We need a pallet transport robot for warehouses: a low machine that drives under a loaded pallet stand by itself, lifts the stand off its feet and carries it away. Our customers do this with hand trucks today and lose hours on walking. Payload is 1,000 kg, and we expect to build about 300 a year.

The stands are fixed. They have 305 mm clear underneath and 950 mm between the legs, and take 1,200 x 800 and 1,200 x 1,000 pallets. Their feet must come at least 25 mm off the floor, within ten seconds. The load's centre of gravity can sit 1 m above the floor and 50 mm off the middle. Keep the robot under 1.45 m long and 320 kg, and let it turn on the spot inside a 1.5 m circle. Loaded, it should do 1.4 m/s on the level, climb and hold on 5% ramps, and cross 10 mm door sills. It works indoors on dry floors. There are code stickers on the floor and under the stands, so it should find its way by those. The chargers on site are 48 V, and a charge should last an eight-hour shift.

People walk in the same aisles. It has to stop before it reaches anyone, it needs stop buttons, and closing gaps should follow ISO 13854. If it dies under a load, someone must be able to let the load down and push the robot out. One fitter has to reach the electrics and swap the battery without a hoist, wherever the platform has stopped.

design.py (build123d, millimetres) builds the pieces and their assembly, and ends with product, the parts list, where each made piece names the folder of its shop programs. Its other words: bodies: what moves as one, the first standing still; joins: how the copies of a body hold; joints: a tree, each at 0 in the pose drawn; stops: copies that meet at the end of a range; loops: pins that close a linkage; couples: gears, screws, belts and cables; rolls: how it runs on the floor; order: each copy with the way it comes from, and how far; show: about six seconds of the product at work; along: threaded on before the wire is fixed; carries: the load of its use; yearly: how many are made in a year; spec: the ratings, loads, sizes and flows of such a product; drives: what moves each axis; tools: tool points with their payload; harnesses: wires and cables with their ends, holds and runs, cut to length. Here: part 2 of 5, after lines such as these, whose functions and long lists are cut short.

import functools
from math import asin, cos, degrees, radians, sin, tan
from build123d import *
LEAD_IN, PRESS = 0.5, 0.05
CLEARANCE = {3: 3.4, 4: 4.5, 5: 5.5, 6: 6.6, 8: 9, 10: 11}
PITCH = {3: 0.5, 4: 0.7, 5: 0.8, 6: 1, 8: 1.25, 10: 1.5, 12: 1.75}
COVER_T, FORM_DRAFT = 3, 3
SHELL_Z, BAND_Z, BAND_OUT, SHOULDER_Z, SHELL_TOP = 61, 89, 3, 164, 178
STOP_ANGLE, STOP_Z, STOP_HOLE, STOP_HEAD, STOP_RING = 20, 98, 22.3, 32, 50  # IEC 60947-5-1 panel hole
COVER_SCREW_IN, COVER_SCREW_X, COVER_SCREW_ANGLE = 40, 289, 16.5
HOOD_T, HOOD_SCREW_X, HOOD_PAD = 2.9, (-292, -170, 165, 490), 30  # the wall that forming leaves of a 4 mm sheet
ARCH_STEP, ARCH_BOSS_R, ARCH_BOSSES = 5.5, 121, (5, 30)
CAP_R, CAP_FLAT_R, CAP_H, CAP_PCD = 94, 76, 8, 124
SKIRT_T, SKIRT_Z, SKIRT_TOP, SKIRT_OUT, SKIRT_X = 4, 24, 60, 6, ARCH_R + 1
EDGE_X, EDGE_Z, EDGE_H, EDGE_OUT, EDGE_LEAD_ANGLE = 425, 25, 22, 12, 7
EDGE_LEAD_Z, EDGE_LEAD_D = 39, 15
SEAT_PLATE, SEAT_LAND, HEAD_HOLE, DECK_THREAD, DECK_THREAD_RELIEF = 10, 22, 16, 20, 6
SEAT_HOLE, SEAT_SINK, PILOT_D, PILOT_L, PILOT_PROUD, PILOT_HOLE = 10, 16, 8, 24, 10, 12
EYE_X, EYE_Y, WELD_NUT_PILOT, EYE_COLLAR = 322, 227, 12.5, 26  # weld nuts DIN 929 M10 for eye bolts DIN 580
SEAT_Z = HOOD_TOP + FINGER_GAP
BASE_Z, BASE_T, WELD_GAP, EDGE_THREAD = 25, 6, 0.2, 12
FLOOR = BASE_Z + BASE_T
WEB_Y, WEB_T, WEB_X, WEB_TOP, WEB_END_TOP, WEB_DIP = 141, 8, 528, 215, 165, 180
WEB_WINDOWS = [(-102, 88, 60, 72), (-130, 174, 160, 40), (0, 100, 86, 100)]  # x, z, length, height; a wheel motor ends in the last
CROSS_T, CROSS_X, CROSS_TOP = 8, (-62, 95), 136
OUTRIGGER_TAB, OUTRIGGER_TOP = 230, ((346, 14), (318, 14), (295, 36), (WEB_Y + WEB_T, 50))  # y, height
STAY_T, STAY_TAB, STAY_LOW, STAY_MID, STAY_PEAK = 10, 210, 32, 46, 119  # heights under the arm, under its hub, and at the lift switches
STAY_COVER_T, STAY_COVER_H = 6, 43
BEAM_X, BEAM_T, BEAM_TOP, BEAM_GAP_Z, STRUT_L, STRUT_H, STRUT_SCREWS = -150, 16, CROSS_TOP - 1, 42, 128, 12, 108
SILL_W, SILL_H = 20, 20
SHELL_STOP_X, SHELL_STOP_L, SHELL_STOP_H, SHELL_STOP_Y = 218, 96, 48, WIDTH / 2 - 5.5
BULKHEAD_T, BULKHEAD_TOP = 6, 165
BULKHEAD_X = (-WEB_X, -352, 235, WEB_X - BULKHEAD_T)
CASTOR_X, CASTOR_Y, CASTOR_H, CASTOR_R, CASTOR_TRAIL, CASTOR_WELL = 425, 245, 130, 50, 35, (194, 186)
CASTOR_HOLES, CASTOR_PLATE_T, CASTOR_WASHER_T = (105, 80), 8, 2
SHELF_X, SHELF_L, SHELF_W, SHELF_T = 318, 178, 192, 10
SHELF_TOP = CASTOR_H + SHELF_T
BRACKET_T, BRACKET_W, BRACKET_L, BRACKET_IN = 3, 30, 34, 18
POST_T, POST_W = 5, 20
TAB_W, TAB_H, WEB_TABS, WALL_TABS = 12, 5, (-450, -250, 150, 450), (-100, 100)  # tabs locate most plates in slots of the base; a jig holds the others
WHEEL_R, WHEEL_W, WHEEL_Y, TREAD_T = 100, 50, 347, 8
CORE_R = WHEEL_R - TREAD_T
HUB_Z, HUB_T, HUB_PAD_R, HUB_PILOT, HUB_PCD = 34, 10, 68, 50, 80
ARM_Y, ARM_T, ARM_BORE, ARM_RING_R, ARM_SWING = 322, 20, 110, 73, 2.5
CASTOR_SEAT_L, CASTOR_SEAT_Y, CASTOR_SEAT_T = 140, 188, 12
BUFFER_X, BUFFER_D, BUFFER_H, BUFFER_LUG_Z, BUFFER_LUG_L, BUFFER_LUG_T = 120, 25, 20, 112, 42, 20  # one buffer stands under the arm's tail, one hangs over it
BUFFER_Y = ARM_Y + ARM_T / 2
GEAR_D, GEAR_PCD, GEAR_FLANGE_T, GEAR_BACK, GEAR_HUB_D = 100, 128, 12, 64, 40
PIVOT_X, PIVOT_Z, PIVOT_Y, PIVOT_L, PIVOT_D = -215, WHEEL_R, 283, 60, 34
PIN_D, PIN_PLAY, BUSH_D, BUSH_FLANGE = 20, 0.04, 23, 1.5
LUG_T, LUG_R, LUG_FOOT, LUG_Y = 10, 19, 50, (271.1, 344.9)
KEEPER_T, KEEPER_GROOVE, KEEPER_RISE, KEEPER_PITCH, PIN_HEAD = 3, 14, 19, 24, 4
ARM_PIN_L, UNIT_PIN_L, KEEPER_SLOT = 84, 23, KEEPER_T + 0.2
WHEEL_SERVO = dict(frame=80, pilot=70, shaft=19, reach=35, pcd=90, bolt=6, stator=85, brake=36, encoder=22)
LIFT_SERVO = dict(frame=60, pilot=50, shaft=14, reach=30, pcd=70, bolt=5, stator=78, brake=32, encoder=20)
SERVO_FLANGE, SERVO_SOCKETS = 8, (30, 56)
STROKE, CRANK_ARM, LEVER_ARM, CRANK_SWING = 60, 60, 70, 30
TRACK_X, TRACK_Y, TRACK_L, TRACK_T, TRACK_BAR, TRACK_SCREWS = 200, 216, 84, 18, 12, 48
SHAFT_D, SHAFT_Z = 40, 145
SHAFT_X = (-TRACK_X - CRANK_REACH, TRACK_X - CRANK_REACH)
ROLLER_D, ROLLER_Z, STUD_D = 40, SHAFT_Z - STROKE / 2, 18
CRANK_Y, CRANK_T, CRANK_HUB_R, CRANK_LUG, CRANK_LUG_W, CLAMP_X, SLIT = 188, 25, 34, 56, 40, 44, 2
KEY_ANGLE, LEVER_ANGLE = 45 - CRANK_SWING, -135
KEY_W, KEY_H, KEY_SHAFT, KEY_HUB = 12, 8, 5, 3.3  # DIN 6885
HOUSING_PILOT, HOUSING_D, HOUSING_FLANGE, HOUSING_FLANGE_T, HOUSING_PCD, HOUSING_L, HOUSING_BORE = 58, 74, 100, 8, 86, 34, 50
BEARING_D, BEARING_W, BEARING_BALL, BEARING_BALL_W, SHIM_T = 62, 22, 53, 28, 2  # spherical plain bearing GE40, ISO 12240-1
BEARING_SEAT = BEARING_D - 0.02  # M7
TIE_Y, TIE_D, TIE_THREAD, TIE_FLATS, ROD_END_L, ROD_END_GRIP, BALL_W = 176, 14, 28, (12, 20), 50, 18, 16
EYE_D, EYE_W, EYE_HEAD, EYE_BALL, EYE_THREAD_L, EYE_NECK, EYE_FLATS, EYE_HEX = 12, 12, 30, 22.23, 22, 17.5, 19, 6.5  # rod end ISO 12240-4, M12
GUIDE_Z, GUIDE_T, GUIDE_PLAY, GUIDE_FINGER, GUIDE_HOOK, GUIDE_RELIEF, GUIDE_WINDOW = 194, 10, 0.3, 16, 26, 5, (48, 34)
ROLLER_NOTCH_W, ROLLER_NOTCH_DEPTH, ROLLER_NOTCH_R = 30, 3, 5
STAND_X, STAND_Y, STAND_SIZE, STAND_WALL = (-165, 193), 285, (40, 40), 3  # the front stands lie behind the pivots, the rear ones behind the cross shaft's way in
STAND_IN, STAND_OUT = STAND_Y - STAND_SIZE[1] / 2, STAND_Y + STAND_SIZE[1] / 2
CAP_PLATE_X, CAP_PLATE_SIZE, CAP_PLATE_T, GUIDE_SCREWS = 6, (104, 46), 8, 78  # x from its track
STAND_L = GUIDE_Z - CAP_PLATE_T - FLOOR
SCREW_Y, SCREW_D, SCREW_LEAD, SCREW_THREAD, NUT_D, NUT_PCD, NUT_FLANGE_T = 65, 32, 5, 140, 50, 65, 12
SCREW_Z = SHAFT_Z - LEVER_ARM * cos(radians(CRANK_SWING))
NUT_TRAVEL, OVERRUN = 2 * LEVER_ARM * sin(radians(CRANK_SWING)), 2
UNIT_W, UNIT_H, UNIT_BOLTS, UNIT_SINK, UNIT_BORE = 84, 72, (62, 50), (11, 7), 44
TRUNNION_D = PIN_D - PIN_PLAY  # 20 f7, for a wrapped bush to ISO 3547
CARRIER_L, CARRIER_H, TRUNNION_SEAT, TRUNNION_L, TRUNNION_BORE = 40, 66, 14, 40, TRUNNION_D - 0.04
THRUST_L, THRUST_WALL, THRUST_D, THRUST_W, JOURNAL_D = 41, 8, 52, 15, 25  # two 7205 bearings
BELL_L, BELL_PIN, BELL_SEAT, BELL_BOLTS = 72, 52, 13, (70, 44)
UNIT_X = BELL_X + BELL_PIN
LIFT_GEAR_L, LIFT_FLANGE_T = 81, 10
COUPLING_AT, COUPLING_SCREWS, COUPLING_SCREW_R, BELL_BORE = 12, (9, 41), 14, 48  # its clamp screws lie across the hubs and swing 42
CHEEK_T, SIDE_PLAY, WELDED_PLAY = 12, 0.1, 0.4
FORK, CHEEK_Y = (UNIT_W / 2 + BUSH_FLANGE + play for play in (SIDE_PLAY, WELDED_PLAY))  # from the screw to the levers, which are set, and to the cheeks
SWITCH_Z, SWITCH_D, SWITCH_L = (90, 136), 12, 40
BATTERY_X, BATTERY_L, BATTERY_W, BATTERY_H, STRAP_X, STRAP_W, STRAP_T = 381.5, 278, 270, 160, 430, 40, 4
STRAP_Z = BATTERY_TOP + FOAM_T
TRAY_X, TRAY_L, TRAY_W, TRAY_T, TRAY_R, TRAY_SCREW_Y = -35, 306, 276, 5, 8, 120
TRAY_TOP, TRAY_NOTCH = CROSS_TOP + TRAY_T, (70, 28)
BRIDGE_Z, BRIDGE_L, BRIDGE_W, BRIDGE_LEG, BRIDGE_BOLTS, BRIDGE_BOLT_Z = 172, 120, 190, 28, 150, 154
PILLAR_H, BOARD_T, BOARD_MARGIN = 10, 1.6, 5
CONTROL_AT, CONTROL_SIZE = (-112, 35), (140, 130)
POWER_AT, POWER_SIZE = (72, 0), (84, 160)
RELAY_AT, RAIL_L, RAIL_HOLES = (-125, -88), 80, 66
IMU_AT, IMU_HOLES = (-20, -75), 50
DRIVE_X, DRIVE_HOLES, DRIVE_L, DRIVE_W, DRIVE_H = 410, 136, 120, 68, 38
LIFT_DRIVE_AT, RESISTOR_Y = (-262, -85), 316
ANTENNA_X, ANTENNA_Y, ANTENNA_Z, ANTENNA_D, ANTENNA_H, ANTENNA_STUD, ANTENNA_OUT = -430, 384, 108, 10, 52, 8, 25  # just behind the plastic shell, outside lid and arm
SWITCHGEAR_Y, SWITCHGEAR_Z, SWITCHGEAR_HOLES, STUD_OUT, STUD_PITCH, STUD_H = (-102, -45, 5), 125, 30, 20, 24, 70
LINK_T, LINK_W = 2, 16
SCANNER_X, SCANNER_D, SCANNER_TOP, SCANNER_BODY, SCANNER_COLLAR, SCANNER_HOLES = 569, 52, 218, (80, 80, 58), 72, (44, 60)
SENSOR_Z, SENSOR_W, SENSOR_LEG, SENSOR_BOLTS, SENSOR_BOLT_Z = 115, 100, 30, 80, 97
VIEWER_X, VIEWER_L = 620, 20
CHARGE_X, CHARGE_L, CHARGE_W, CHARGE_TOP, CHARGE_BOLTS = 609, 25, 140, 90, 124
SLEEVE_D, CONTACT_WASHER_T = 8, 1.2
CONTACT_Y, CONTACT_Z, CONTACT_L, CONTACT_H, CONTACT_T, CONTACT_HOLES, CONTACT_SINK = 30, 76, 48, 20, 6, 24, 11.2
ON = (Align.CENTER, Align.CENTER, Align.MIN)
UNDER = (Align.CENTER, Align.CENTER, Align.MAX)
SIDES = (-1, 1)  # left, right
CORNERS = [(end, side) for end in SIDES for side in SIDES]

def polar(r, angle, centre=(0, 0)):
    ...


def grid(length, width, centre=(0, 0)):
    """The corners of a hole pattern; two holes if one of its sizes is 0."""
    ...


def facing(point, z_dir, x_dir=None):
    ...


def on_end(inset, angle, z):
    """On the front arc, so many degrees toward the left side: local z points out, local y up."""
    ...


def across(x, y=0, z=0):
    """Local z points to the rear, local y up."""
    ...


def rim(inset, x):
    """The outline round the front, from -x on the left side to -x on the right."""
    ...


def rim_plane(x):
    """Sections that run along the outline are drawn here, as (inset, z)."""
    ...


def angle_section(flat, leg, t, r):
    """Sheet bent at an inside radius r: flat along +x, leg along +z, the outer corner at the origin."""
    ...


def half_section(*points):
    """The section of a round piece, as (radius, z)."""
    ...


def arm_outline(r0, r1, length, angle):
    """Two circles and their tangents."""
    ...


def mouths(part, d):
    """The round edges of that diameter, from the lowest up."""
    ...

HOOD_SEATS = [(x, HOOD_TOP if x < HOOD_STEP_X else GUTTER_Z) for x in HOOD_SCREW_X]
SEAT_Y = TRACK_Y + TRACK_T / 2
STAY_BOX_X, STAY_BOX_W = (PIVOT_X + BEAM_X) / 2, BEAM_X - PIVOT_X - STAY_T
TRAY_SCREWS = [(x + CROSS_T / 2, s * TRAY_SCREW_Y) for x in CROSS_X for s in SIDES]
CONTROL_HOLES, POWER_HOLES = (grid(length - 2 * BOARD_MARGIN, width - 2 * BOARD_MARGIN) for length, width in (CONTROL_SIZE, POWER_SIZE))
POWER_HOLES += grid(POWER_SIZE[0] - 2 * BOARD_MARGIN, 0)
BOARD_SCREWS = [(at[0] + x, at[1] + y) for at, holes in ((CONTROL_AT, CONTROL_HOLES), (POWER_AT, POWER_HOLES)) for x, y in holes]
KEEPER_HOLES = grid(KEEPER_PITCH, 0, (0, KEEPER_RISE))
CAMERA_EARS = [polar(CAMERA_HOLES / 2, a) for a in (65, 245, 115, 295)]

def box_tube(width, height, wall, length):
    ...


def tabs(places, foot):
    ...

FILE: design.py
def make_skirt():
    path = rim(0, SKIRT_X)
    with BuildPart() as skirt:
        with BuildSketch(rim_plane(SKIRT_X)):
            with Locations((-SKIRT_OUT, SKIRT_Z)):
                Rectangle(SKIRT_T, SKIRT_TOP - SKIRT_Z, align=Align.MIN)
        sweep(path=path)
        with Locations(on_end(-SKIRT_OUT, EDGE_LEAD_ANGLE, EDGE_LEAD_Z)):  # plug of the safety edge
            Hole(EDGE_LEAD_D / 2, 2 * SKIRT_T)
    return skirt.part


WEB_EDGE_HOLES = [(x, z - HOOD_T) for x, z in HOOD_SEATS] + grid(STRAP_W / 2, 0, (STRAP_X, STRAP_Z))


def make_web():
    front, middle, rear = HOOD_SCREW_X[0] - HOOD_PAD / 2, HOOD_SCREW_X[2] + HOOD_PAD / 2, HOOD_SCREW_X[3] + HOOD_PAD / 2
    with BuildPart() as web:
        with BuildSketch() as outline:
            Polygon((-WEB_X, FLOOR), (WEB_X, FLOOR), (WEB_X, WEB_END_TOP), (rear, WEB_END_TOP), (rear, WEB_DIP), (middle + WEB_TOP - WEB_DIP, WEB_DIP), (middle, WEB_TOP),
                    (front, WEB_TOP), (front, WEB_END_TOP), (-WEB_X, WEB_END_TOP), align=None)
            for x, width, top in (*[(x, HOOD_PAD, z - HOOD_T) for x, z in HOOD_SEATS], (STRAP_X, STRAP_W, STRAP_Z)):  # pads for hood and battery strap
                with Locations((x, top)):
                    Rectangle(width, top - WEB_END_TOP, align=(Align.CENTER, Align.MAX))
            fillet([v for v in outline.vertices() if v.Y > FLOOR + 1 and abs(v.X) < WEB_X - 1], WEB_T / 2)
            for x, z, length, height in WEB_WINDOWS:
                with Locations((x, z)):
                    RectangleRounded(length, height, 15, mode=Mode.SUBTRACT)
        extrude(amount=WEB_T)
        extrude(tabs(WEB_TABS, FLOOR), WEB_T)
        with Locations(*[(x, SHAFT_Z) for x in SHAFT_X]):
            Hole(HOUSING_PILOT / 2)
            with PolarLocations(HOUSING_PCD / 2, 4, 45):
                Hole(3)
        with Locations(*[facing((x, z, WEB_T / 2), (0, 1, 0)) for x, z in WEB_EDGE_HOLES]):
            Hole(2, EDGE_THREAD)
    return web.part


def make_cross_member():
    with BuildPart() as member:
        with BuildSketch():
            with Locations((0, FLOOR)):
                Rectangle(2 * WEB_Y, CROSS_TOP - FLOOR, align=(Align.CENTER, Align.MIN))
            with Locations((SCREW_Y, CROSS_TOP)):  # the lift drive rocks in this gap
                RectangleRounded(70, 2 * (CROSS_TOP - SCREW_Z + 34), 5, mode=Mode.SUBTRACT)
            with Locations((-60, 88)):  # cable way
                RectangleRounded(124, 72, 12, mode=Mode.SUBTRACT)
        extrude(amount=CROSS_T)
        extrude(tabs(WALL_TABS, FLOOR), CROSS_T)
        with Locations(*[facing((s * TRAY_SCREW_Y, CROSS_TOP, CROSS_T / 2), (0, 1, 0)) for s in SIDES]):
            Hole(2, EDGE_THREAD)
    return member.part


def gusset(top, tab, t):
    """A plate that stands on the base; its top edge is given from the tip to the root."""
    with BuildPart() as plate:
        with BuildSketch():
            Polygon((top[-1][0], FLOOR), (top[0][0], FLOOR), *[(x, FLOOR + height) for x, height in top], align=None)
        extrude(amount=t)
        extrude(tabs([tab], FLOOR), t)
    return plate.part


def make_outrigger():  # carries the lower buffer back to the rear cross member
    return gusset(OUTRIGGER_TOP, OUTRIGGER_TAB, CROSS_T)


SWITCH_HOLES = [(SEAT_Y, z) for z in SWITCH_Z]


def make_pivot_stay():  # carries both pivot lugs, and is the front track's stop
    inner, outer = (y + LUG_T + WELD_GAP for y in LUG_Y)  # the lugs are halved over it
    return gusset([(outer + STAY_T, STAY_MID), (outer, STAY_MID), (outer, STAY_LOW), (ARM_Y - 6, STAY_LOW), (ARM_Y - 20, STAY_MID), (inner, STAY_MID), (inner, STAY_LOW), (LUG_Y[0], STAY_LOW),
                   (LUG_Y[0], TRACK_STOP_H), (WEB_Y + WEB_T, TRACK_STOP_H)], STAY_TAB, STAY_T)


def make_beam_stay():  # carries the pivot beam on to the front guide stand
    blank = gusset([(STAND_IN, STAY_MID), (SEAT_Y + 14, STAY_PEAK), (SEAT_Y - 14, STAY_PEAK), (WEB_Y + WEB_T, BEAM_TOP - FLOOR)], STAY_TAB, STAY_T)
    with BuildPart() as stay:
        add(blank)
        with Locations(*SWITCH_HOLES):  # M12 x 1
            Hole(SWITCH_D / 2)
    return stay.part


STAY_COVER_SECTION = (STAND_IN - WEB_Y - WEB_T, STAY_COVER_H, STAY_COVER_T, 1.25 * STAY_COVER_T)


def make_stay_cover():  # closes the two stays to a box, which takes the pivot's load over to the beam
    with BuildPart() as cover:
        extrude(angle_section(*STAY_COVER_SECTION), STAY_BOX_W / 2, both=True)
    return cover.part


STRUT_Z, STRUT_HOLES = BEAM_TOP - STRUT_H, grid(STRUT_SCREWS, 0)


def beam_outline(stock=0):
    with BuildSketch() as outline:
        with Locations((0, FLOOR)):
            Rectangle(2 * WEB_Y, BEAM_TOP - FLOOR, align=(Align.CENTER, Align.MIN))
        with Locations((SCREW_Y, BEAM_TOP)):  # the lift drive is lowered into this gap, and the strut closes it
            RectangleRounded(2 * CHEEK_Y, 2 * (BEAM_TOP - BEAM_GAP_Z), 4, mode=Mode.SUBTRACT)
            Rectangle(STRUT_L - 2 * stock, 2 * (STRUT_H - stock), mode=Mode.SUBTRACT)  # H7, milled in the welded frame
        with Locations((-64, 76)):  # cable way
            RectangleRounded(118, 74, 8, mode=Mode.SUBTRACT)
    return outline.sketch


def make_pivot_beam():  # joins the two beam stays across the frame
    with BuildPart() as beam:
        extrude(beam_outline(), BEAM_T)
        extrude(tabs(WALL_TABS, FLOOR), BEAM_T)
        with Locations(*[facing((SCREW_Y + y, STRUT_Z, BEAM_T / 2), (0, 1, 0)) for y, _ in STRUT_HOLES]):
            Hole(3, DECK_THREAD)
    return beam.part


def make_beam_strut():  # its ends are ground to m6 and bear between the beam's shoulders; the screws draw it in
    with BuildPart() as strut:
        Box(STRUT_L, BEAM_T, STRUT_H, align=ON)
        chamfer(strut.edges().filter_by(Axis.Y).group_by(Axis.Z)[0], 2 * LEAD_IN)
        with Locations((0, 0, STRUT_H)), Locations(*STRUT_HOLES):
            CounterBoreHole(CLEARANCE[6] / 2, UNIT_SINK[0] / 2, UNIT_SINK[1])
    return strut.part


def make_track_stop():  # a rear track lands on it when the lift overruns its lower switch
    with BuildPart() as stop:
        with BuildSketch():
            Rectangle(STAND_IN - WEB_Y - WEB_T, TRACK_STOP_H, align=Align.MIN)
        extrude(amount=CROSS_T)
    return stop.part


def make_guide_stand():
    return box_tube(*STAND_SIZE, STAND_WALL, STAND_L)


def make_stand_cap():
    with BuildPart() as cap:
        with BuildSketch():
            RectangleRounded(*CAP_PLATE_SIZE, 8)
        extrude(amount=CAP_PLATE_T)
        with GridLocations(GUIDE_SCREWS, 0, 2, 1):
            Hole(4)
    return cap.part


def make_buffer_lug():  # holds a buffer over the arm's tail
    with BuildPart() as lug:
        with BuildSketch() as outline:
            with Locations((0, STAND_OUT - BUFFER_Y)):
                Rectangle(STAND_SIZE[0], BUFFER_LUG_L, align=(Align.CENTER, Align.MIN))
            fillet(outline.vertices().group_by(Axis.Y)[-1], 10)
        extrude(amount=BUFFER_LUG_T)
        with Locations(Rot(180, 0, 0)):
            Hole(3, EDGE_THREAD)
    return lug.part


def make_sill():  # doubles a cross member under the gap for the lift drive
    with BuildPart() as sill:
        Box(2 * WEB_Y, SILL_W, SILL_H)
    return sill.part


def make_shell_stop():  # backs the shell's free lower edge against a kick
    with BuildPart() as stop:
        with BuildSketch() as outline:
            Rectangle(SHELL_STOP_L, SHELL_STOP_H, align=(Align.CENTER, Align.MIN))
            fillet(outline.vertices().group_by(Axis.Y)[-1], 10)
        extrude(amount=POST_T)
    return stop.part


def bulkhead(windows, d, holes):
    with BuildPart() as wall:
        with BuildSketch():
            with Locations((0, FLOOR)):
                Rectangle(2 * WEB_Y, BULKHEAD_TOP - FLOOR, align=(Align.CENTER, Align.MIN))
            for z, height in windows:
                with Locations((0, z)):
                    RectangleRounded(2 * WEB_Y - 50, height, 12, mode=Mode.SUBTRACT)
        extrude(amount=BULKHEAD_T)
        extrude(tabs(WALL_TABS, FLOOR), BULKHEAD_T)
        with Locations(*holes):
            Hole(d / 2)
    return wall.part


END_BULKHEAD_HOLES = grid(SENSOR_BOLTS, 0, (0, SENSOR_BOLT_Z))
OPEN_BULKHEAD_HOLES = grid(BRIDGE_BOLTS, 0, (0, BRIDGE_BOLT_Z))
BATTERY_BULKHEAD_HOLES = [p for y in SWITCHGEAR_Y for p in grid(SWITCHGEAR_HOLES, 0, (y, SWITCHGEAR_Z))]


def make_end_bulkhead():
    return bulkhead([(60, 34), (136, 32)], 5, END_BULKHEAD_HOLES)


def make_open_bulkhead():
    return bulkhead([(98, 90)], 5, OPEN_BULKHEAD_HOLES)


def make_battery_bulkhead():
    return bulkhead([(76, 58)], 4, BATTERY_BULKHEAD_HOLES)


SHELF_SECTION = (SHELF_L, SHELF_TOP - FLOOR, SHELF_T, 1.25 * SHELF_T)
SHELF_THREADS = {10: grid(*CASTOR_HOLES, (CASTOR_X - SHELF_X, 0)), 4: [p for y in (0, RESISTOR_Y - CASTOR_Y) for p in grid(DRIVE_HOLES, 2 * y, (DRIVE_X - SHELF_X, 0))]}
COVER_BRACKET_SECTION = (BRACKET_L, SHELL_TOP - COVER_T - FLOOR, POST_T, POST_T)
ANTENNA_POST_SECTION = (BRACKET_L, ANTENNA_Z - FLOOR, POST_T, POST_T)


def make_castor_shelf():
    with BuildPart() as shelf:
        extrude(angle_section(*SHELF_SECTION), SHELF_W / 2, both=True)
        for d, places in SHELF_THREADS.items():
            with Locations(*places):
                Hole(d / 2)
    return shelf.part


def bent_post(section, hole_x, thread):
    with BuildPart() as post:
        extrude(angle_section(*section), BRACKET_W / 2, both=True)
        with Locations((POST_T / 2, 0, section[1])):
            Box(POST_T, TAB_W, TAB_H, align=ON)
        with Locations((hole_x, 0)):
            Hole(thread / 2)
    return post.part


def make_cover_bracket():
    return bent_post(COVER_BRACKET_SECTION, COVER_SCREW_IN - BRACKET_IN, 5)


def make_antenna_post():  # tapped M10 x 1
    return bent_post(ANTENNA_POST_SECTION, ANTENNA_OUT, ANTENNA_D)


def make_panel_post():
    with BuildPart() as post:
        with BuildSketch():
            Rectangle(POST_W, STOP_Z - FLOOR, align=(Align.CENTER, Align.MAX))
            Circle(POST_W / 2)
        extrude(amount=POST_T)
        extrude(tabs([0], FLOOR - STOP_Z), POST_T)
        Hole(2)
    return post.part


def make_arch_post():
    with BuildPart() as post:
        with BuildSketch():
            SlotArc(CenterArc((0, 0), ARCH_BOSS_R, 0, ARCH_BOSSES[-1]), POST_W)
            with Locations((ARCH_BOSS_R, 0)):
                Rectangle(POST_W, WHEEL_R - FLOOR, align=(Align.CENTER, Align.MAX))
        extrude(amount=POST_T)
        extrude(tabs([ARCH_BOSS_R], FLOOR - WHEEL_R), POST_T)
        with Locations(*[polar(ARCH_BOSS_R, a) for a in ARCH_BOSSES]):
            Hole(2)
    return post.part


def make_pivot_lug():
    foot, top = FLOOR - PIVOT_Z, KEEPER_RISE + 9
    with BuildPart() as lug:
        with BuildSketch() as outline:
            Polygon((-LUG_FOOT / 2, foot), (LUG_FOOT / 2, foot), (LUG_R, top), (-LUG_R, top), align=None)
            fillet(outline.vertices().group_by(Axis.Y)[-1], 7)
            with Locations((0, foot)):
                Rectangle(STAY_T + WELD_GAP, 2 * STAY_LOW, mode=Mode.SUBTRACT)
        extrude(amount=LUG_T)
        Hole(PIN_D / 2)
        with Locations(*KEEPER_HOLES):
            Hole(2.5)
    return lug.part


def make_cheek():
    front, back, foot = BEAM_X + BEAM_T / 2 - UNIT_X, CROSS_X[0] - UNIT_X, FLOOR - SCREW_Z
    with BuildPart() as cheek:
        with BuildSketch():
            Polygon((front, foot), (back, foot), (back, 30), (front, 30), align=None)
        extrude(amount=CHEEK_T)
        extrude(tabs([0], foot), CHEEK_T)
        Hole(PIN_D / 2)
        with Locations(*KEEPER_HOLES):
            Hole(2.5)
    return cheek.part


# ---- Drive units


def make_swing_arm():
    nose, top = -CASTOR_X - CASTOR_SEAT_L / 2, CASTOR_H + CASTOR_SEAT_T - WHEEL_R
    # Each of these two faces lies flat on its buffer at the end of the swing.
    heel, tail = ([(x + k * 14, (z - PIVOT_Z) / cos(radians(swing)) - (x + k * 14 - PIVOT_X) * tan(radians(swing))) for k in SIDES]
                  for x, z, swing in ((BUFFER_X, FLOOR + BUFFER_H, -ARM_SWING), (STAND_X[1], BUFFER_LUG_Z - BUFFER_H, ARM_SWING)))
    with BuildPart() as arm:
        with BuildSketch() as outline:
            Polygon((nose, top), (nose, top - 22), (nose + 115, top - 36), (PIVOT_X - 40, -32), (PIVOT_X + 40, -32), (0, -66), *heel, *[(x, -45) for x, _ in tail], *reversed(tail), (0, 66),
                    (PIVOT_X, 32), (SHAFT_X[0], 24), (nose + CASTOR_SEAT_L + 10, top), align=None)
            fillet([v for v in outline.vertices() if v.X > heel[1][0] + 1 and v.Y < -40], 6)
            Circle(ARM_RING_R)
        extrude(amount=ARM_T)
        Hole(ARM_BORE / 2)
        with Locations((PIVOT_X, 0)):
            Hole(PIVOT_D / 2 + WELD_GAP / 2)
        with PolarLocations(GEAR_PCD / 2, 6):
            Hole(3)
    return arm.part


def make_arm_hub():
    with BuildPart() as hub:
        Cylinder(PIVOT_D / 2, PIVOT_L, align=ON)
        Hole(BUSH_D / 2)
        chamfer(hub.edges().filter_by(GeomType.CIRCLE), LEAD_IN)
    return hub.part


def make_castor_seat():
    with BuildPart() as seat:
        with BuildSketch() as outline:
            with Locations((0, CASTOR_SEAT_Y - CASTOR_Y)):
                Rectangle(CASTOR_SEAT_L, ARM_Y - CASTOR_SEAT_Y, align=(Align.CENTER, Align.MIN))
            fillet(outline.vertices().group_by(Axis.Y)[0], 15)
        extrude(amount=CASTOR_SEAT_T)
        with GridLocations(*CASTOR_HOLES, 2, 2):
            Hole(5)
    return seat.part


def pin(length):
    """Pivot pin with a groove for its keeper plate."""
    with BuildPart() as part:
        with Locations((0, 0, -length)):
            Cylinder((PIN_D - PIN_PLAY) / 2, length + KEEPER_T + PIN_HEAD, align=ON)
        chamfer(part.edges().filter_by(GeomType.CIRCLE), 2 * LEAD_IN)
        with BuildSketch():
            Circle(PIN_D)
            Circle(KEEPER_GROOVE / 2, mode=Mode.SUBTRACT)
        extrude(amount=KEEPER_SLOT, mode=Mode.SUBTRACT)
    return part.part


def make_arm_pin():
    return pin(ARM_PIN_L)


def make_unit_pin():
    return pin(UNIT_PIN_L)


def make_keeper():
    with BuildPart() as keeper:
        with BuildSketch():
            with Locations((0, 11)):
                RectangleRounded(KEEPER_PITCH + 16, 32, 4)
            with Locations((0, -10)):
                SlotCenterToCenter(20, KEEPER_GROOVE + 0.3, rotation=90, mode=Mode.SUBTRACT)
        extrude(amount=KEEPER_T)
        with Locations(*KEEPER_HOLES):
            Hole(CLEARANCE[5] / 2)
    return keeper.part


def thread_relief(thread):
    """Radius and width of the groove in which a thread ends."""
    return thread / 2 - 0.8 * PITCH[thread], thread / 4


def stud_profile(d, length, thread, ends):
    """A bar with a thread and its relief at each end, as (radius, z) from the lower end up."""
    root, relief = thread_relief(thread)
    tip = lambda l: [(root, l), (thread / 2, l - (thread / 2 - root)), (thread / 2, relief), (root, relief), (root, 0), (d / 2, 0)]
    return [(r, -z) for r, z in tip(ends[0])] + [(r, length + z) for r, z in reversed(tip(ends[1]))]


def stud(d, length, thread, ends):
    with BuildPart() as bar:
        revolve(half_section((0, -ends[0]), *stud_profile(d, length, thread, ends), (0, length + ends[1])), Axis.Z)
    return bar.part


TIE_ROD = (TIE_D, 2 * (TRACK_X - ROD_END_L + ROD_END_GRIP - TIE_THREAD), 12, (TIE_THREAD, TIE_THREAD))


CORE_SECTION = [(HUB_PILOT / 2, HUB_Z), (HUB_PAD_R, HUB_Z), (HUB_PAD_R + 3, HUB_Z + 1), (CORE_R - 13, HUB_Z + 1), (CORE_R - 10, HUB_Z - 2), (CORE_R - 8.5, 0), (CORE_R, 0),
                (CORE_R, WHEEL_W), (CORE_R - 9, WHEEL_W), (CORE_R - 10, HUB_Z + HUB_T + 2), (CORE_R - 13, HUB_Z + HUB_T - 1), (HUB_PAD_R + 3, HUB_Z + HUB_T - 1),
                (HUB_PAD_R, HUB_Z + HUB_T), (HUB_PILOT / 2, HUB_Z + HUB_T)]


def make_wheel_core():
    with BuildPart() as core:
        revolve(half_section(*CORE_SECTION), Axis.Z)
        chamfer(mouths(core, HUB_PILOT)[0], LEAD_IN)
        with PolarLocations(HUB_PCD / 2, 6):
            Hole(CLEARANCE[10] / 2)
        with PolarLocations(CAP_PCD / 2, 3, 30):
            Hole(2)
    return core.part


def make_tread():
    with BuildPart() as tread:
        Cylinder(WHEEL_R, WHEEL_W, align=ON)
        fillet(tread.edges().filter_by(GeomType.CIRCLE), TREAD_T / 2)
        Hole(CORE_R)
    return tread.part


# ---- Lift

SHAFT_L = 2 * (CRANK_Y + CRANK_T)
LEVER_Y = (SCREW_Y - FORK - CRANK_T, SCREW_Y + FORK)
KEY_Y = [s * (CRANK_Y + CRANK_T / 2) for s in SIDES]
LEVER_KEY_Y = [y + CRANK_T / 2 for y in LEVER_Y]


def cross_shaft(keys):
    with BuildPart() as shaft:
        Cylinder(SHAFT_D / 2, SHAFT_L, rotation=(0, 90, 0))
        chamfer(shaft.edges().filter_by(GeomType.CIRCLE), 2 * LEAD_IN)
        with BuildSketch(Plane.XY.offset(SHAFT_D / 2 - KEY_SHAFT)):
            with Locations(*[(y, 0) for y in keys]):
                SlotCenterToCenter(CRANK_T, KEY_W)
        extrude(amount=KEY_H, mode=Mode.SUBTRACT)
    return shaft.part


def make_front_shaft():
    return cross_shaft(KEY_Y + LEVER_KEY_Y)


def make_rear_shaft():
    return cross_shaft(KEY_Y)


CRANK_ARMS = [(CRANK_ARM, -45, 19, STUD_D), (LEVER_ARM, 45, 15, 12)]  # length, angle, tip radius, bore
LEVER_ARMS = [(LEVER_ARM, LEVER_ANGLE, 21, BUSH_D)]


def clamp_blank(arms):
    outlines = [arm_outline(CRANK_HUB_R - 4, r, length, angle) for length, angle, r, _ in arms]
    with BuildSketch() as blank:
        Circle(CRANK_HUB_R)
        RectangleRounded(CRANK_LUG, CRANK_LUG_W, 3, align=(Align.MAX, Align.CENTER))
        add(outlines)
    return blank.sketch


def clamp_hub(arms):
    """A keyed hub with arms, slit and drawn shut by an M10 screw."""
    with BuildPart() as hub:
        extrude(clamp_blank(arms), CRANK_T)
        Hole(SHAFT_D / 2)
        chamfer(mouths(hub, SHAFT_D).filter_by(lambda e: e.is_closed)[-1], LEAD_IN)
        for length, angle, _, bore in arms:
            with Locations(polar(length, angle)):
                Hole(bore / 2)
        with BuildSketch():
            Rectangle(SHAFT_D / 2 + KEY_HUB, KEY_W, align=(Align.MIN, Align.CENTER))
            Rectangle(CRANK_LUG + 1, SLIT, align=(Align.MAX, Align.CENTER))
        extrude(amount=CRANK_T, mode=Mode.SUBTRACT)
        with Locations(facing((-CLAMP_X, CRANK_LUG_W / 2, CRANK_T / 2), (0, 1, 0))):
            Hole(CLEARANCE[10] / 2, CRANK_LUG_W / 2)
            Hole(5, CRANK_LUG_W + 1)
    return hub.part


def make_crank():
    return clamp_hub(CRANK_ARMS)


def make_lever():
    return clamp_hub(LEVER_ARMS)

def make_bearing_housing():
    with BuildPart() as housing:
        Cylinder((HOUSING_PILOT - PIN_PLAY) / 2, WEB_T - 1, align=UNDER)
        Cylinder(HOUSING_FLANGE / 2, HOUSING_FLANGE_T, align=ON)
        Cylinder(HOUSING_D / 2, HOUSING_L, align=ON)
        with Locations((0, 0, HOUSING_L)):
            CounterBoreHole(HOUSING_BORE / 2, BEARING_SEAT / 2, BEARING_W)
        chamfer([mouths(housing, BEARING_SEAT)[-1], mouths(housing, HOUSING_D)[-1], mouths(housing, HOUSING_PILOT - PIN_PLAY)[0]], LEAD_IN)
        with PolarLocations(HOUSING_PCD / 2, 4, 45):
            Hole(CLEARANCE[6] / 2)
    return housing.part


def make_tie_rod():  # a turnbuckle: the thread at the rear end is left-handed
    blank, (flats, length) = stud(*TIE_ROD), TIE_FLATS
    with BuildPart() as rod:
        add(blank)
        with Locations((0, 0, TIE_ROD[1] / 2)), GridLocations(flats + TIE_D, 0, 2, 1):
            Box(TIE_D, TIE_D, length, mode=Mode.SUBTRACT)
    return rod.part


TRACK_Z = ROLLER_Z - ROLLER_D / 2 - TRACK_BAR - 1
TRACK_STOP_H = TRACK_Z - OVERRUN * CRANK_ARM / LEVER_ARM - FLOOR


def track_window():
    with BuildSketch() as window:
        with Locations((0, ROLLER_Z + ROLLER_D / 2)):
            RectangleRounded(TRACK_L - 2 * TRACK_BAR, ROLLER_D + 0.3, 8.5, align=(Align.CENTER, Align.MAX))
    return window.sketch


def make_track():
    with BuildPart() as track:
        with BuildSketch() as outline:
            with Locations((0, TRACK_Z)):
                Rectangle(TRACK_L, SEAT_Z - TRACK_Z, align=(Align.CENTER, Align.MIN))
            fillet(outline.vertices().group_by(Axis.Y)[0], 3)
        extrude(amount=TRACK_T)
        extrude(track_window(), TRACK_T, mode=Mode.SUBTRACT)
        with Locations(*[facing((s * TRACK_SCREWS / 2, SEAT_Z, TRACK_T / 2), (0, 1, 0)) for s in SIDES]):
            CounterBoreHole(4, CLEARANCE[8] / 2, DECK_THREAD_RELIEF, DECK_THREAD_RELIEF + DECK_THREAD)  # the relief gives the deck screws length to stretch
            with Locations((0, 0, -DECK_THREAD_RELIEF)):  # the drill's point
                Cone(0, CLEARANCE[8] / 2, 0.3 * CLEARANCE[8], align=UNDER, mode=Mode.SUBTRACT)
        with Locations(facing((0, SEAT_Z, TRACK_T / 2), (0, 1, 0))):
            Hole(PILOT_D / 2, PILOT_L - PILOT_PROUD)
            with Locations((0, 0, PILOT_PROUD - PILOT_L)):  # the drill's point
                Cone(0, PILOT_D / 2, 0.3 * PILOT_D, align=UNDER, mode=Mode.SUBTRACT)
    return track.part


GUIDE_HOLES = grid(GUIDE_SCREWS, 0, (CAP_PLATE_X, STAND_Y - SEAT_Y))
GUIDE_SLOT = (TRACK_L + 2 * GUIDE_PLAY, TRACK_T + 2 * GUIDE_PLAY)


def guide_blank():
    end, back, hook = TRACK_L / 2 + GUIDE_FINGER, STAND_Y - SEAT_Y + GUIDE_FINGER, -TRACK_T / 2 - GUIDE_FINGER
    with BuildSketch() as outline:
        Polygon((end, hook), (end, back), (-end, back), (-end, 1 - TRACK_T / 2), (TRACK_L / 2 - GUIDE_HOOK, 1 - TRACK_T / 2), (TRACK_L / 2 - GUIDE_HOOK, hook), align=None)
        fillet(outline.vertices(), 5)
        with Locations((CAP_PLATE_X, back - GUIDE_FINGER)):
            RectangleRounded(*GUIDE_WINDOW, 10, align=(Align.CENTER, Align.MAX), mode=Mode.SUBTRACT)
        with Locations((0, GUIDE_SLOT[1] / 2 + ROLLER_NOTCH_DEPTH)):  # the roller's rim rises into this notch at the top of the stroke
            RectangleRounded(ROLLER_NOTCH_W, TRACK_T, ROLLER_NOTCH_R, align=(Align.CENTER, Align.MAX), mode=Mode.SUBTRACT)
    return outline.sketch


def make_track_guide():
    """Greased bronze: keeps a track upright and takes the deck's braking and side loads. It is thin, so a track may lean in it, and open where the crank passes"""
    with BuildPart() as guide:
        extrude(guide_blank(), GUIDE_T)
        Box(*GUIDE_SLOT, GUIDE_T, align=ON, mode=Mode.SUBTRACT)
        with Locations(*grid(*GUIDE_SLOT)[1:]):  # corner reliefs
            Hole(GUIDE_RELIEF / 2)
        with Locations(*GUIDE_HOLES):
            Hole(CLEARANCE[8] / 2)
    return guide.part


def make_nut_carrier():
    with BuildPart() as carrier:
        Box(UNIT_W, CARRIER_H, CARRIER_L, align=ON)
        Hole(NUT_D / 2)
        chamfer(mouths(carrier, NUT_D)[0], LEAD_IN)
        with PolarLocations(NUT_PCD / 2, 4, 45):
            Hole(4, CARRIER_L / 2)
        with Locations(*[facing((s * UNIT_W / 2, 0, CARRIER_L / 2), (s, 0, 0)) for s in SIDES]):
            CounterSinkHole(TRUNNION_BORE / 2, PIN_D / 2 + LEAD_IN, TRUNNION_SEAT, 90)
    return carrier.part


def make_trunnion():  # pressed into the carrier, and turns in a lever's bush
    return make_dowel(TRUNNION_D, TRUNNION_L)


def make_thrust_housing():
    with BuildPart() as housing:
        Box(UNIT_W, UNIT_H, THRUST_L, align=ON)
        with Locations((0, 0, THRUST_L)):
            CounterBoreHole(UNIT_BORE / 2, THRUST_D / 2, THRUST_L - THRUST_WALL)
        chamfer(mouths(housing, THRUST_D)[-1], LEAD_IN)
        with Locations(Rot(180, 0, 0)), GridLocations(*UNIT_BOLTS, 2, 2):
            CounterBoreHole(CLEARANCE[6] / 2, UNIT_SINK[0] / 2, UNIT_SINK[1])
    return housing.part


BELL_SPIGOT = THRUST_L - THRUST_WALL - 2 * THRUST_W
BELL_RECESS, BELL_THREADS = 5, (21, 14)
BELL_PORTS, BELL_PORT_D = [(COUPLING_SCREW_R, UNIT_H / 2, COUPLING_AT + z) for z in COUPLING_SCREWS], 10  # in line with the coupling's clamp screws


def make_trunnion_housing():
    with BuildPart() as housing:
        Box(UNIT_W, UNIT_H, BELL_L, align=ON)
        Cylinder((THRUST_D - PIN_PLAY) / 2, BELL_SPIGOT, align=UNDER)
        with Locations((0, 0, BELL_L)):
            CounterBoreHole(UNIT_BORE / 2, LIFT_SERVO["pilot"] / 2, BELL_RECESS)
            Hole(BELL_BORE / 2, BELL_L - COUPLING_AT)
            with GridLocations(*BELL_BOLTS, 2, 2):
                Hole(2.5, BELL_THREADS[1])
        chamfer(mouths(housing, LIFT_SERVO["pilot"])[-1], LEAD_IN)
        with GridLocations(*UNIT_BOLTS, 2, 2):
            Hole(3, BELL_THREADS[0])
        with Locations(*[facing((s * UNIT_W / 2, 0, BELL_PIN), (s, 0, 0)) for s in SIDES]):
            CounterSinkHole(BUSH_D / 2, BUSH_D / 2 + LEAD_IN, BELL_SEAT, 90)
        with Locations(*[facing(at, (0, 1, 0)) for at in BELL_PORTS]):
            Hole(BELL_PORT_D / 2, UNIT_H / 2)
    return housing.part


# ---- Carriers of the electrics


TRAY_THREADS = {3: BOARD_SCREWS, 4: grid(0, RAIL_HOLES, RELAY_AT) + grid(IMU_HOLES, 0, IMU_AT) + CAMERA_EARS}


def make_tray():
    with BuildPart() as tray:
        with BuildSketch():
            with Locations((TRAY_X, 0)):
                RectangleRounded(TRAY_L, TRAY_W, TRAY_R)
            with GridLocations(0, TRAY_W, 1, 2):  # the wheel encoders rise into these
                RectangleRounded(TRAY_NOTCH[0], 2 * TRAY_NOTCH[1], TRAY_R, mode=Mode.SUBTRACT)
        extrude(amount=TRAY_T)
        for d, places in {CLEARANCE[4]: TRAY_SCREWS, **TRAY_THREADS}.items():
            with Locations(*places):
                Hole(d / 2)
    return tray.part


BRIDGE_SECTION = (BRIDGE_L, BRIDGE_LEG, BRACKET_T, BRACKET_T)
KEY_HOLE_AT, KEY_HOLE_D = (LIFT_DRIVE_AT[0] - DRIVE_HOLES / 2 - BULKHEAD_X[1] + BRACKET_T, -LIFT_DRIVE_AT[1]), 9  # over the lift drive's front screw


def bridge_notch():
    """Room for the hub of the left lever."""
    with BuildSketch() as notch:
        with Locations((BRIDGE_L, -LEVER_KEY_Y[0])):
            RectangleRounded(160, CRANK_T + 10, 5)
    return notch.sketch


def make_cable_bridge():  # carries the looms over the front shaft
    with BuildPart() as bridge:
        extrude(angle_section(*BRIDGE_SECTION), BRIDGE_W / 2, both=True)
        extrude(bridge_notch(), BRACKET_T, mode=Mode.SUBTRACT)
        with Locations(KEY_HOLE_AT):
            Hole(KEY_HOLE_D / 2)
        with Locations(*[across(0, s * BRIDGE_BOLTS / 2, BRIDGE_Z - BRIDGE_BOLT_Z) for s in SIDES]):
            Hole(CLEARANCE[5] / 2)
    return bridge.part


SENSOR_SECTION = (VIEWER_X - WEB_X + 7, SENSOR_LEG, BRACKET_T, BRACKET_T)
SENSOR_HOLES = grid(*SCANNER_HOLES, (SCANNER_X - WEB_X, 0)) + grid(0, 70, (VIEWER_X - WEB_X, 0))


def make_sensor_bracket():
    with BuildPart() as bracket:
        extrude(angle_section(*SENSOR_SECTION), SENSOR_W / 2, both=True)
        with Locations(*SENSOR_HOLES):
            Hole(CLEARANCE[4] / 2)
        with Locations(*[across(0, s * SENSOR_BOLTS / 2, SENSOR_Z - SENSOR_BOLT_Z) for s in SIDES]):
            Hole(CLEARANCE[5] / 2)
    return bracket.part


STRAP_SCREWS = grid(STRAP_W / 2, 2 * WEB_Y + WEB_T)


def make_battery_strap():
    with BuildPart() as strap:
        with BuildSketch():
            RectangleRounded(STRAP_W, 2 * (WEB_Y + WEB_T + 4), 5)
        extrude(amount=STRAP_T)
        with Locations(*STRAP_SCREWS):
            Hole(CLEARANCE[4] / 2)
    return strap.part


CONTACT_SCREW_Y = [s * CONTACT_Y + k * CONTACT_HOLES / 2 for s, k in CORNERS]


def make_charge_block():
    with BuildPart() as block:
        Box(CHARGE_L, CHARGE_W, CHARGE_TOP - FLOOR, align=ON)
        with GridLocations(0, CHARGE_BOLTS, 1, 2):
            Hole(CLEARANCE[5] / 2)
        with Locations(*[across(0, y, CONTACT_Z - FLOOR) for y in CONTACT_SCREW_Y]):
            Hole(SLEEVE_D / 2 + 0.1)
    return block.part


def make_charge_contact():
    with BuildPart() as contact:
        with BuildSketch():
            RectangleRounded(CONTACT_L, CONTACT_H, 3)
        extrude(amount=CONTACT_T)
        with Locations((0, 0, CONTACT_T)), GridLocations(CONTACT_HOLES, 0, 2, 1):
            CounterSinkHole(CLEARANCE[5] / 2, CONTACT_SINK / 2, counter_sink_angle=90)  # ISO 10642
    return contact.part


def make_link():  # joins the two contactors
    pitch = SWITCHGEAR_Y[2] - SWITCHGEAR_Y[1] - STUD_PITCH
    with BuildPart() as link:
        with BuildSketch():
            SlotCenterToCenter(pitch, LINK_W, rotation=90)
        extrude(amount=LINK_T)
        with GridLocations(0, pitch, 1, 2):
            Hole(CLEARANCE[6] / 2)
    return link.part


def board(size, holes):
    with BuildPart() as laminate:
        Box(*size, BOARD_T, align=ON)
        with Locations(*holes):
            Hole(1.6)
    return laminate.part


def make_control_board():
    return board(CONTROL_SIZE, CONTROL_HOLES)


def make_power_board():
    return board(POWER_SIZE, POWER_HOLES)


# ---- Standard parts


def ring(bore, d, height):
    with BuildPart() as part:
        Cylinder(d / 2, height, align=ON)
        Hole(bore / 2)
    return part.part


@functools.cache
def make_screw(standard, d, length):
    """ISO4762 cap screw, ISO7380 button head or ISO10642 countersunk screw."""
    cap, key = {3: (5.5, 2.5), 4: (7, 3), 5: (8.5, 4), 6: (10, 5), 8: (13, 6), 10: (16, 8), 12: (18, 10)}[d]
    head = {"ISO4762": [(d / 2, 0), (cap / 2, 0), (cap / 2, 0.9 * d), (0.45 * cap, d), (0, d)],
            "ISO7380": [(d / 2, 0), (0.95 * d, 0), (0.95 * d, 0.1 * d), (0.78 * d, 0.34 * d), (0.4 * d, 0.55 * d), (0, 0.55 * d)],
            "ISO10642": [(d / 2, -0.62 * d), (1.12 * d, 0), (0, 0)]}[standard]
    tip = [(d / 2 - 0.5, -length), (d / 2, 0.5 - length)]
    with BuildPart() as screw:
        revolve(half_section((0, -length), *tip, *head), Axis.Z)
        with BuildSketch(Plane.XY.offset(head[-1][1])):
            RegularPolygon((key if standard == "ISO4762" else 0.8 * key) / 2, 6, major_radius=False)
        extrude(amount=-(0.55 if standard == "ISO4762" else 0.35) * d, mode=Mode.SUBTRACT)
    return screw.part


def make_nut(d, flats, height, collar=0):
    with BuildPart() as nut:
        with BuildSketch():
            RegularPolygon(flats / 2, 6, major_radius=False)
        extrude(amount=height)
        if collar:
            Cylinder(0.45 * flats, height + collar, align=ON)
        Hole(d / 2)
    return nut.part


def make_pillar(d, flats, height):
    """Male-female standoff; the stud is 6 long, the tapped hole two diameters."""
    undercut = 1.5 * PITCH[d]
    with BuildPart() as pillar:
        Cylinder(0.59 * flats, height, align=ON)
        chamfer(pillar.edges().filter_by(GeomType.CIRCLE), 0.08 * flats)
        with BuildSketch():
            RegularPolygon(flats / 2, 6, major_radius=False, rotation=30)
        extrude(amount=height, mode=Mode.INTERSECT)
        with Locations((0, 0, height)):
            Hole(d / 2, 2 * d)
        Cylinder(d / 2 - 0.65 * PITCH[d], undercut, align=UNDER)
        with Locations((0, 0, -undercut)):
            Cylinder(d / 2, 6 - undercut, align=UNDER)
        chamfer(pillar.edges().group_by(Axis.Z)[0], 0.6 * PITCH[d])
    return pillar.part


def make_flanged_bush(length):
    with BuildPart() as bush:
        Cylinder(15, BUSH_FLANGE, align=ON)
        Cylinder((BUSH_D + PRESS) / 2, length - BUSH_FLANGE, align=UNDER)
        Hole(PIN_D / 2 + 0.02)
    return bush.part


def make_dowel(d, length):
    with BuildPart() as dowel:
        Cylinder(d / 2, length, align=ON)
        chamfer(dowel.edges().filter_by(GeomType.CIRCLE), 2 * LEAD_IN)
    return dowel.part


def make_weld_nut():
    blank = make_nut(10, 17, 7)
    with BuildPart() as nut:
        add(blank)
        Cylinder(WELD_NUT_PILOT / 2, 1, align=UNDER)
        Hole(5)
    return nut.part


def make_buffer():
    with BuildPart() as buffer:
        Cylinder(BUFFER_D / 2, BUFFER_H, align=ON)
        fillet(buffer.edges().sort_by(Axis.Z)[-1], 2)
        Cylinder(3, BASE_T, align=UNDER)
    return buffer.part


def make_shaft_bearing():
    with BuildPart() as outer:
        Cylinder(BEARING_D / 2, BEARING_W)
        chamfer(outer.edges().filter_by(GeomType.CIRCLE), 2 * LEAD_IN)
        Sphere(BEARING_BALL / 2 + 0.03, mode=Mode.SUBTRACT)
    return outer.part


def make_shaft_bearing_ball():
    with BuildPart() as inner:
        Sphere(BEARING_BALL / 2)
        Cylinder(BEARING_D / 2, BEARING_BALL_W, mode=Mode.INTERSECT)
        Hole(SHAFT_D / 2)
    return inner.part


def make_key():
    with BuildPart() as key:
        Box(CRANK_T, KEY_W, KEY_H, align=ON)
    return key.part


def make_rod_end():
    with BuildPart() as body:
        with Locations(Location((0, 0, 0), (90, 0, 0))):
            Cylinder(EYE_HEAD / 2, EYE_W)
        fillet(body.edges().filter_by(GeomType.CIRCLE), EYE_W * 0.15)
        with Locations((0, 0, -ROD_END_L)):
            Cylinder(EYE_NECK / 2, ROD_END_L - EYE_BALL / 4 - EYE_HEAD / 4, align=ON)
        with BuildSketch(Plane.XY.offset(-ROD_END_L)):
            RegularPolygon(EYE_FLATS / 2, 6, major_radius=False)
        extrude(amount=EYE_HEX)
        with Locations((0, 0, -ROD_END_L)):
            Cylinder(EYE_D / 2, EYE_THREAD_L, align=ON, mode=Mode.SUBTRACT)  # tapped
        with Locations(Location((0, EYE_W / 2, 0), (90, 0, 0)), Location((0, -EYE_W / 2, 0), (90, 0, 0))):
            Cylinder(EYE_BALL * 0.35 + EYE_HEAD * 0.15, EYE_W * 0.1, mode=Mode.SUBTRACT)  # the race lies a little below the eye's faces
        Sphere(EYE_BALL / 2 + 0.03, mode=Mode.SUBTRACT)
    return body.part


def make_rod_end_ball():
    with BuildPart() as ball:
        Sphere(EYE_BALL / 2)
        Box(EYE_BALL, BALL_W, EYE_BALL, mode=Mode.INTERSECT)
        with Locations(Location((0, 0, 0), (90, 0, 0))):
            Cylinder(EYE_D / 2, BALL_W, mode=Mode.SUBTRACT)
    return ball.part


def make_roller_stud():
    with BuildPart() as part:
        revolve(half_section((0, -36.5), (STUD_D / 2, -36.5), (STUD_D / 2, 0), (15, 0), (15, 3), (12, 3), (12, 19), (15, 19), (15, 21.5), (0, 21.5)), Axis.Z)
    return part.part


def make_roller():
    with BuildPart() as part:
        revolve(half_section((15.2, 1), (ROLLER_D / 2, 1), (ROLLER_D / 2, 21), (15.2, 21), (15.2, 18.9), (12.03, 18.9), (12.03, 3.1), (15.2, 3.1)), Axis.Z)
    return part.part


# ---- Servo motors and gearboxes


def servo_stator(frame, pilot, shaft, reach, pcd, bolt, stator, brake, encoder):
    """The flange lies on z = 0; the power and feedback sockets face +x."""
    with BuildPart() as case:
        Box(frame, frame, stator, align=UNDER)
        chamfer(case.edges().filter_by(Axis.Z), 3)
        with Locations((0, 0, -SERVO_FLANGE)), PolarLocations(pcd / 2 - bolt, 4, 45):
            Box(frame, frame, stator, align=(Align.MIN, Align.CENTER, Align.MAX), mode=Mode.SUBTRACT)
        Cylinder(pilot / 2 - 0.02, 3, align=ON)
        with Locations(*[across(frame / 2, 0, -z) for z in SERVO_SOCKETS]):
            Cylinder(9, 8)
        Hole(shaft / 2 + 0.03)
        with Locations((0, 0, -stator / 2)):
            Cylinder(frame / 4 + 0.5, stator - 27.8, mode=Mode.SUBTRACT)
        with PolarLocations(pcd / 2, 4, 45):
            Hole(CLEARANCE[bolt] / 2)
    return case.part


def servo_rotor(frame, pilot, shaft, reach, pcd, bolt, stator, brake, encoder):
    with BuildPart() as rotor:
        with Locations((0, 0, reach)):
            Cylinder(shaft / 2, reach + stator + brake + 10, align=UNDER)
        with Locations((0, 0, -stator / 2)):  # magnets
            Cylinder(frame / 4, stator - 28)
        with Locations((0, 0, -stator - 5)):  # brake disc
            Cylinder(0.36 * frame, 6)
        with Locations((0, 0, -stator - brake - 8)):  # code disc
            Cylinder(frame / 4, 1)
    return rotor.part


def servo_brake(frame, shaft, brake, **_):
    with BuildPart() as body:
        Cylinder(frame / 2 - 2, brake, align=UNDER)
        CounterBoreHole(shaft / 2 + 2, 0.36 * frame + 1.5, 8.2)
    return body.part


def servo_encoder(frame, encoder, **_):
    with BuildPart() as cap:
        Cylinder(frame / 2 - 4, encoder, align=UNDER)
        fillet(cap.edges().sort_by(Axis.Z)[0], 4)
        Hole(frame / 4 + 3, 12)
    return cap.part


OUTPUT_Z = WHEEL_Y + HUB_Z - ARM_Y
OUTPUT_BEARINGS, OUTPUT_SEAL, OUTPUT_T = (2, 22.5), 43, 12
STAGES_Z = WHEEL_SERVO["reach"] + 2 - GEAR_BACK  # 5:1 and 4:1 in one ring of 80


def make_wheel_gearbox():
    """It goes through the arm from outside, with its motor. The arm's inner face is z = 0; behind it lie two planet stages and the clamp hub."""
    with BuildPart() as case:
        Cylinder(ARM_BORE / 2 - 0.02, ARM_T, align=ON)
        chamfer(case.edges().sort_by(Axis.Z)[0], 2 * LEAD_IN)
        with Locations((0, 0, ARM_T)):
            Cylinder(ARM_RING_R - 1, GEAR_FLANGE_T, align=ON)
        with Locations((0, 0, -GEAR_BACK)):
            Cylinder(GEAR_D / 2, GEAR_BACK + OUTPUT_Z - OUTPUT_T - 0.1, align=ON)
        chamfer(case.edges().sort_by(Axis.Z)[-1], 2 * LEAD_IN)
        Hole(WHEEL_SERVO["pilot"] / 2)
        with Locations((0, 0, STAGES_Z)):
            Cylinder(40, OUTPUT_Z - STAGES_Z, align=ON, mode=Mode.SUBTRACT)
        with PolarLocations(GEAR_PCD / 2, 6):
            Hole(CLEARANCE[6] / 2)
        with Locations((0, 0, -GEAR_BACK)), PolarLocations(WHEEL_SERVO["pcd"] / 2, 4, 45):
            Hole(3, 15)
    return case.part


def make_wheel_sun():
    """Clamp hub with the first stage's pinion."""
    bore, mouth = WHEEL_SERVO["shaft"] / 2, 6 - GEAR_BACK
    with BuildPart() as sun:
        revolve(half_section((0, STAGES_Z - 1), (bore, STAGES_Z - 1), (bore, mouth), (GEAR_HUB_D / 2, mouth), (GEAR_HUB_D / 2, STAGES_Z + 1), (10, STAGES_Z + 1), (10, STAGES_Z / 2), (0, STAGES_Z / 2)), Axis.Z)
    return sun.part


def make_wheel_output():
    """Planet carrier with the flange for the wheel."""
    with BuildPart() as output:
        revolve(half_section((0, 0.5), (11, 0.5), (11, STAGES_Z + 2), (38, STAGES_Z + 2), (38, 1), (28, 1), (28, 2), (25, 2), (25, OUTPUT_Z - OUTPUT_T), (49, OUTPUT_Z - OUTPUT_T), (49, OUTPUT_Z), (HUB_PILOT / 2 - 0.02, OUTPUT_Z),
                             (HUB_PILOT / 2 - 0.02, OUTPUT_Z + 6), (HUB_PILOT / 2 - 1, OUTPUT_Z + 7), (0, OUTPUT_Z + 7)), Axis.Z)
        with Locations((0, 0, OUTPUT_Z)), PolarLocations(HUB_PCD / 2, 6):
            Hole(5, OUTPUT_T)
    return output.part


def make_lift_gearbox():
    """The output flange lies on z = 0, the motor's face above it."""
    frame, pilot = LIFT_SERVO["frame"], LIFT_SERVO["pilot"]
    with BuildPart() as case:
        Box(UNIT_W - 2, frame + 2, LIFT_FLANGE_T, align=ON)
        Cylinder(frame / 2 - 1, LIFT_GEAR_L, align=ON)
        Cylinder(pilot / 2 - 0.02, 4, align=UNDER)
        with Locations((0, 0, LIFT_GEAR_L)):
            Box(frame, frame, 18, align=UNDER)
            CounterBoreHole(8.03, pilot / 2, LIFT_GEAR_L - 20)
            with PolarLocations(LIFT_SERVO["pcd"] / 2, 4, 45):
                Hole(2.5, 12)
        with GridLocations(*BELL_BOLTS, 2, 2):
            Hole(CLEARANCE[5] / 2)
    return case.part


def make_lift_output():
    sun = LIFT_GEAR_L - LIFT_SERVO["reach"] - 1
    with BuildPart() as output:
        revolve(half_section((0, -31), (8, -31), (8, -6), (10, -6), (10, -4.1), (8, -4.1), (8, 20.1), (23, 20.1), (23, sun + 16), (11, sun + 16), (11, sun), (0, sun)), Axis.Z)
    return output.part


def make_ball_screw():
    """Bought with its ends machined. The bearing shoulder lies on z = 0, the ball thread below it."""
    with BuildPart() as screw:
        Cylinder(SCREW_D / 2, SCREW_THREAD, align=UNDER)  # right-hand ball groove
        Cylinder(JOURNAL_D / 2, 2 * THRUST_W + 14, align=ON)
        Cylinder(10, 2 * THRUST_W + 38, align=ON)
        with Locations((0, 0, -SCREW_THREAD)):
            Hole(4, 18)
    return screw.part


def make_ball_nut():
    with BuildPart() as nut:
        with BuildSketch():
            Circle(40)
            Rectangle(80, 62, mode=Mode.INTERSECT)
        extrude(amount=-NUT_FLANGE_T)
        Cylinder(NUT_D / 2 - 0.02, CARRIER_L - 1, align=ON)
        Hole(SCREW_D / 2 + 0.04)
        with Locations(*[polar(s * NUT_PCD / 2, a) for s in SIDES for a in (-45, 0, 45)]):  # DIN 69051 flange
            Hole(CLEARANCE[8] / 2)
    return nut.part


def make_bearing_nut():
    with BuildPart() as nut:
        Cylinder(19, 12, align=ON)
        Hole(JOURNAL_D / 2)
        with PolarLocations(19, 4):  # for a hook spanner
            Box(4, 5, 12, align=ON, mode=Mode.SUBTRACT)
    return nut.part


def make_coupling():
    with BuildPart() as coupling:
        revolve(half_section((10, 0), (20, 0), (20, 18), (18, 18), (18, 32), (20, 32), (20, 50), (8, 50), (8, 25), (10, 25)), Axis.Z)
        with Locations(*[facing((COUPLING_SCREW_R, 5, z), (0, 1, 0)) for z in COUPLING_SCREWS]):  # its M5 clamp screws in their counterbores
            Cylinder(4.7, 20, align=ON, mode=Mode.SUBTRACT)
            Cylinder(4.25, 5, align=ON)
    return coupling.part
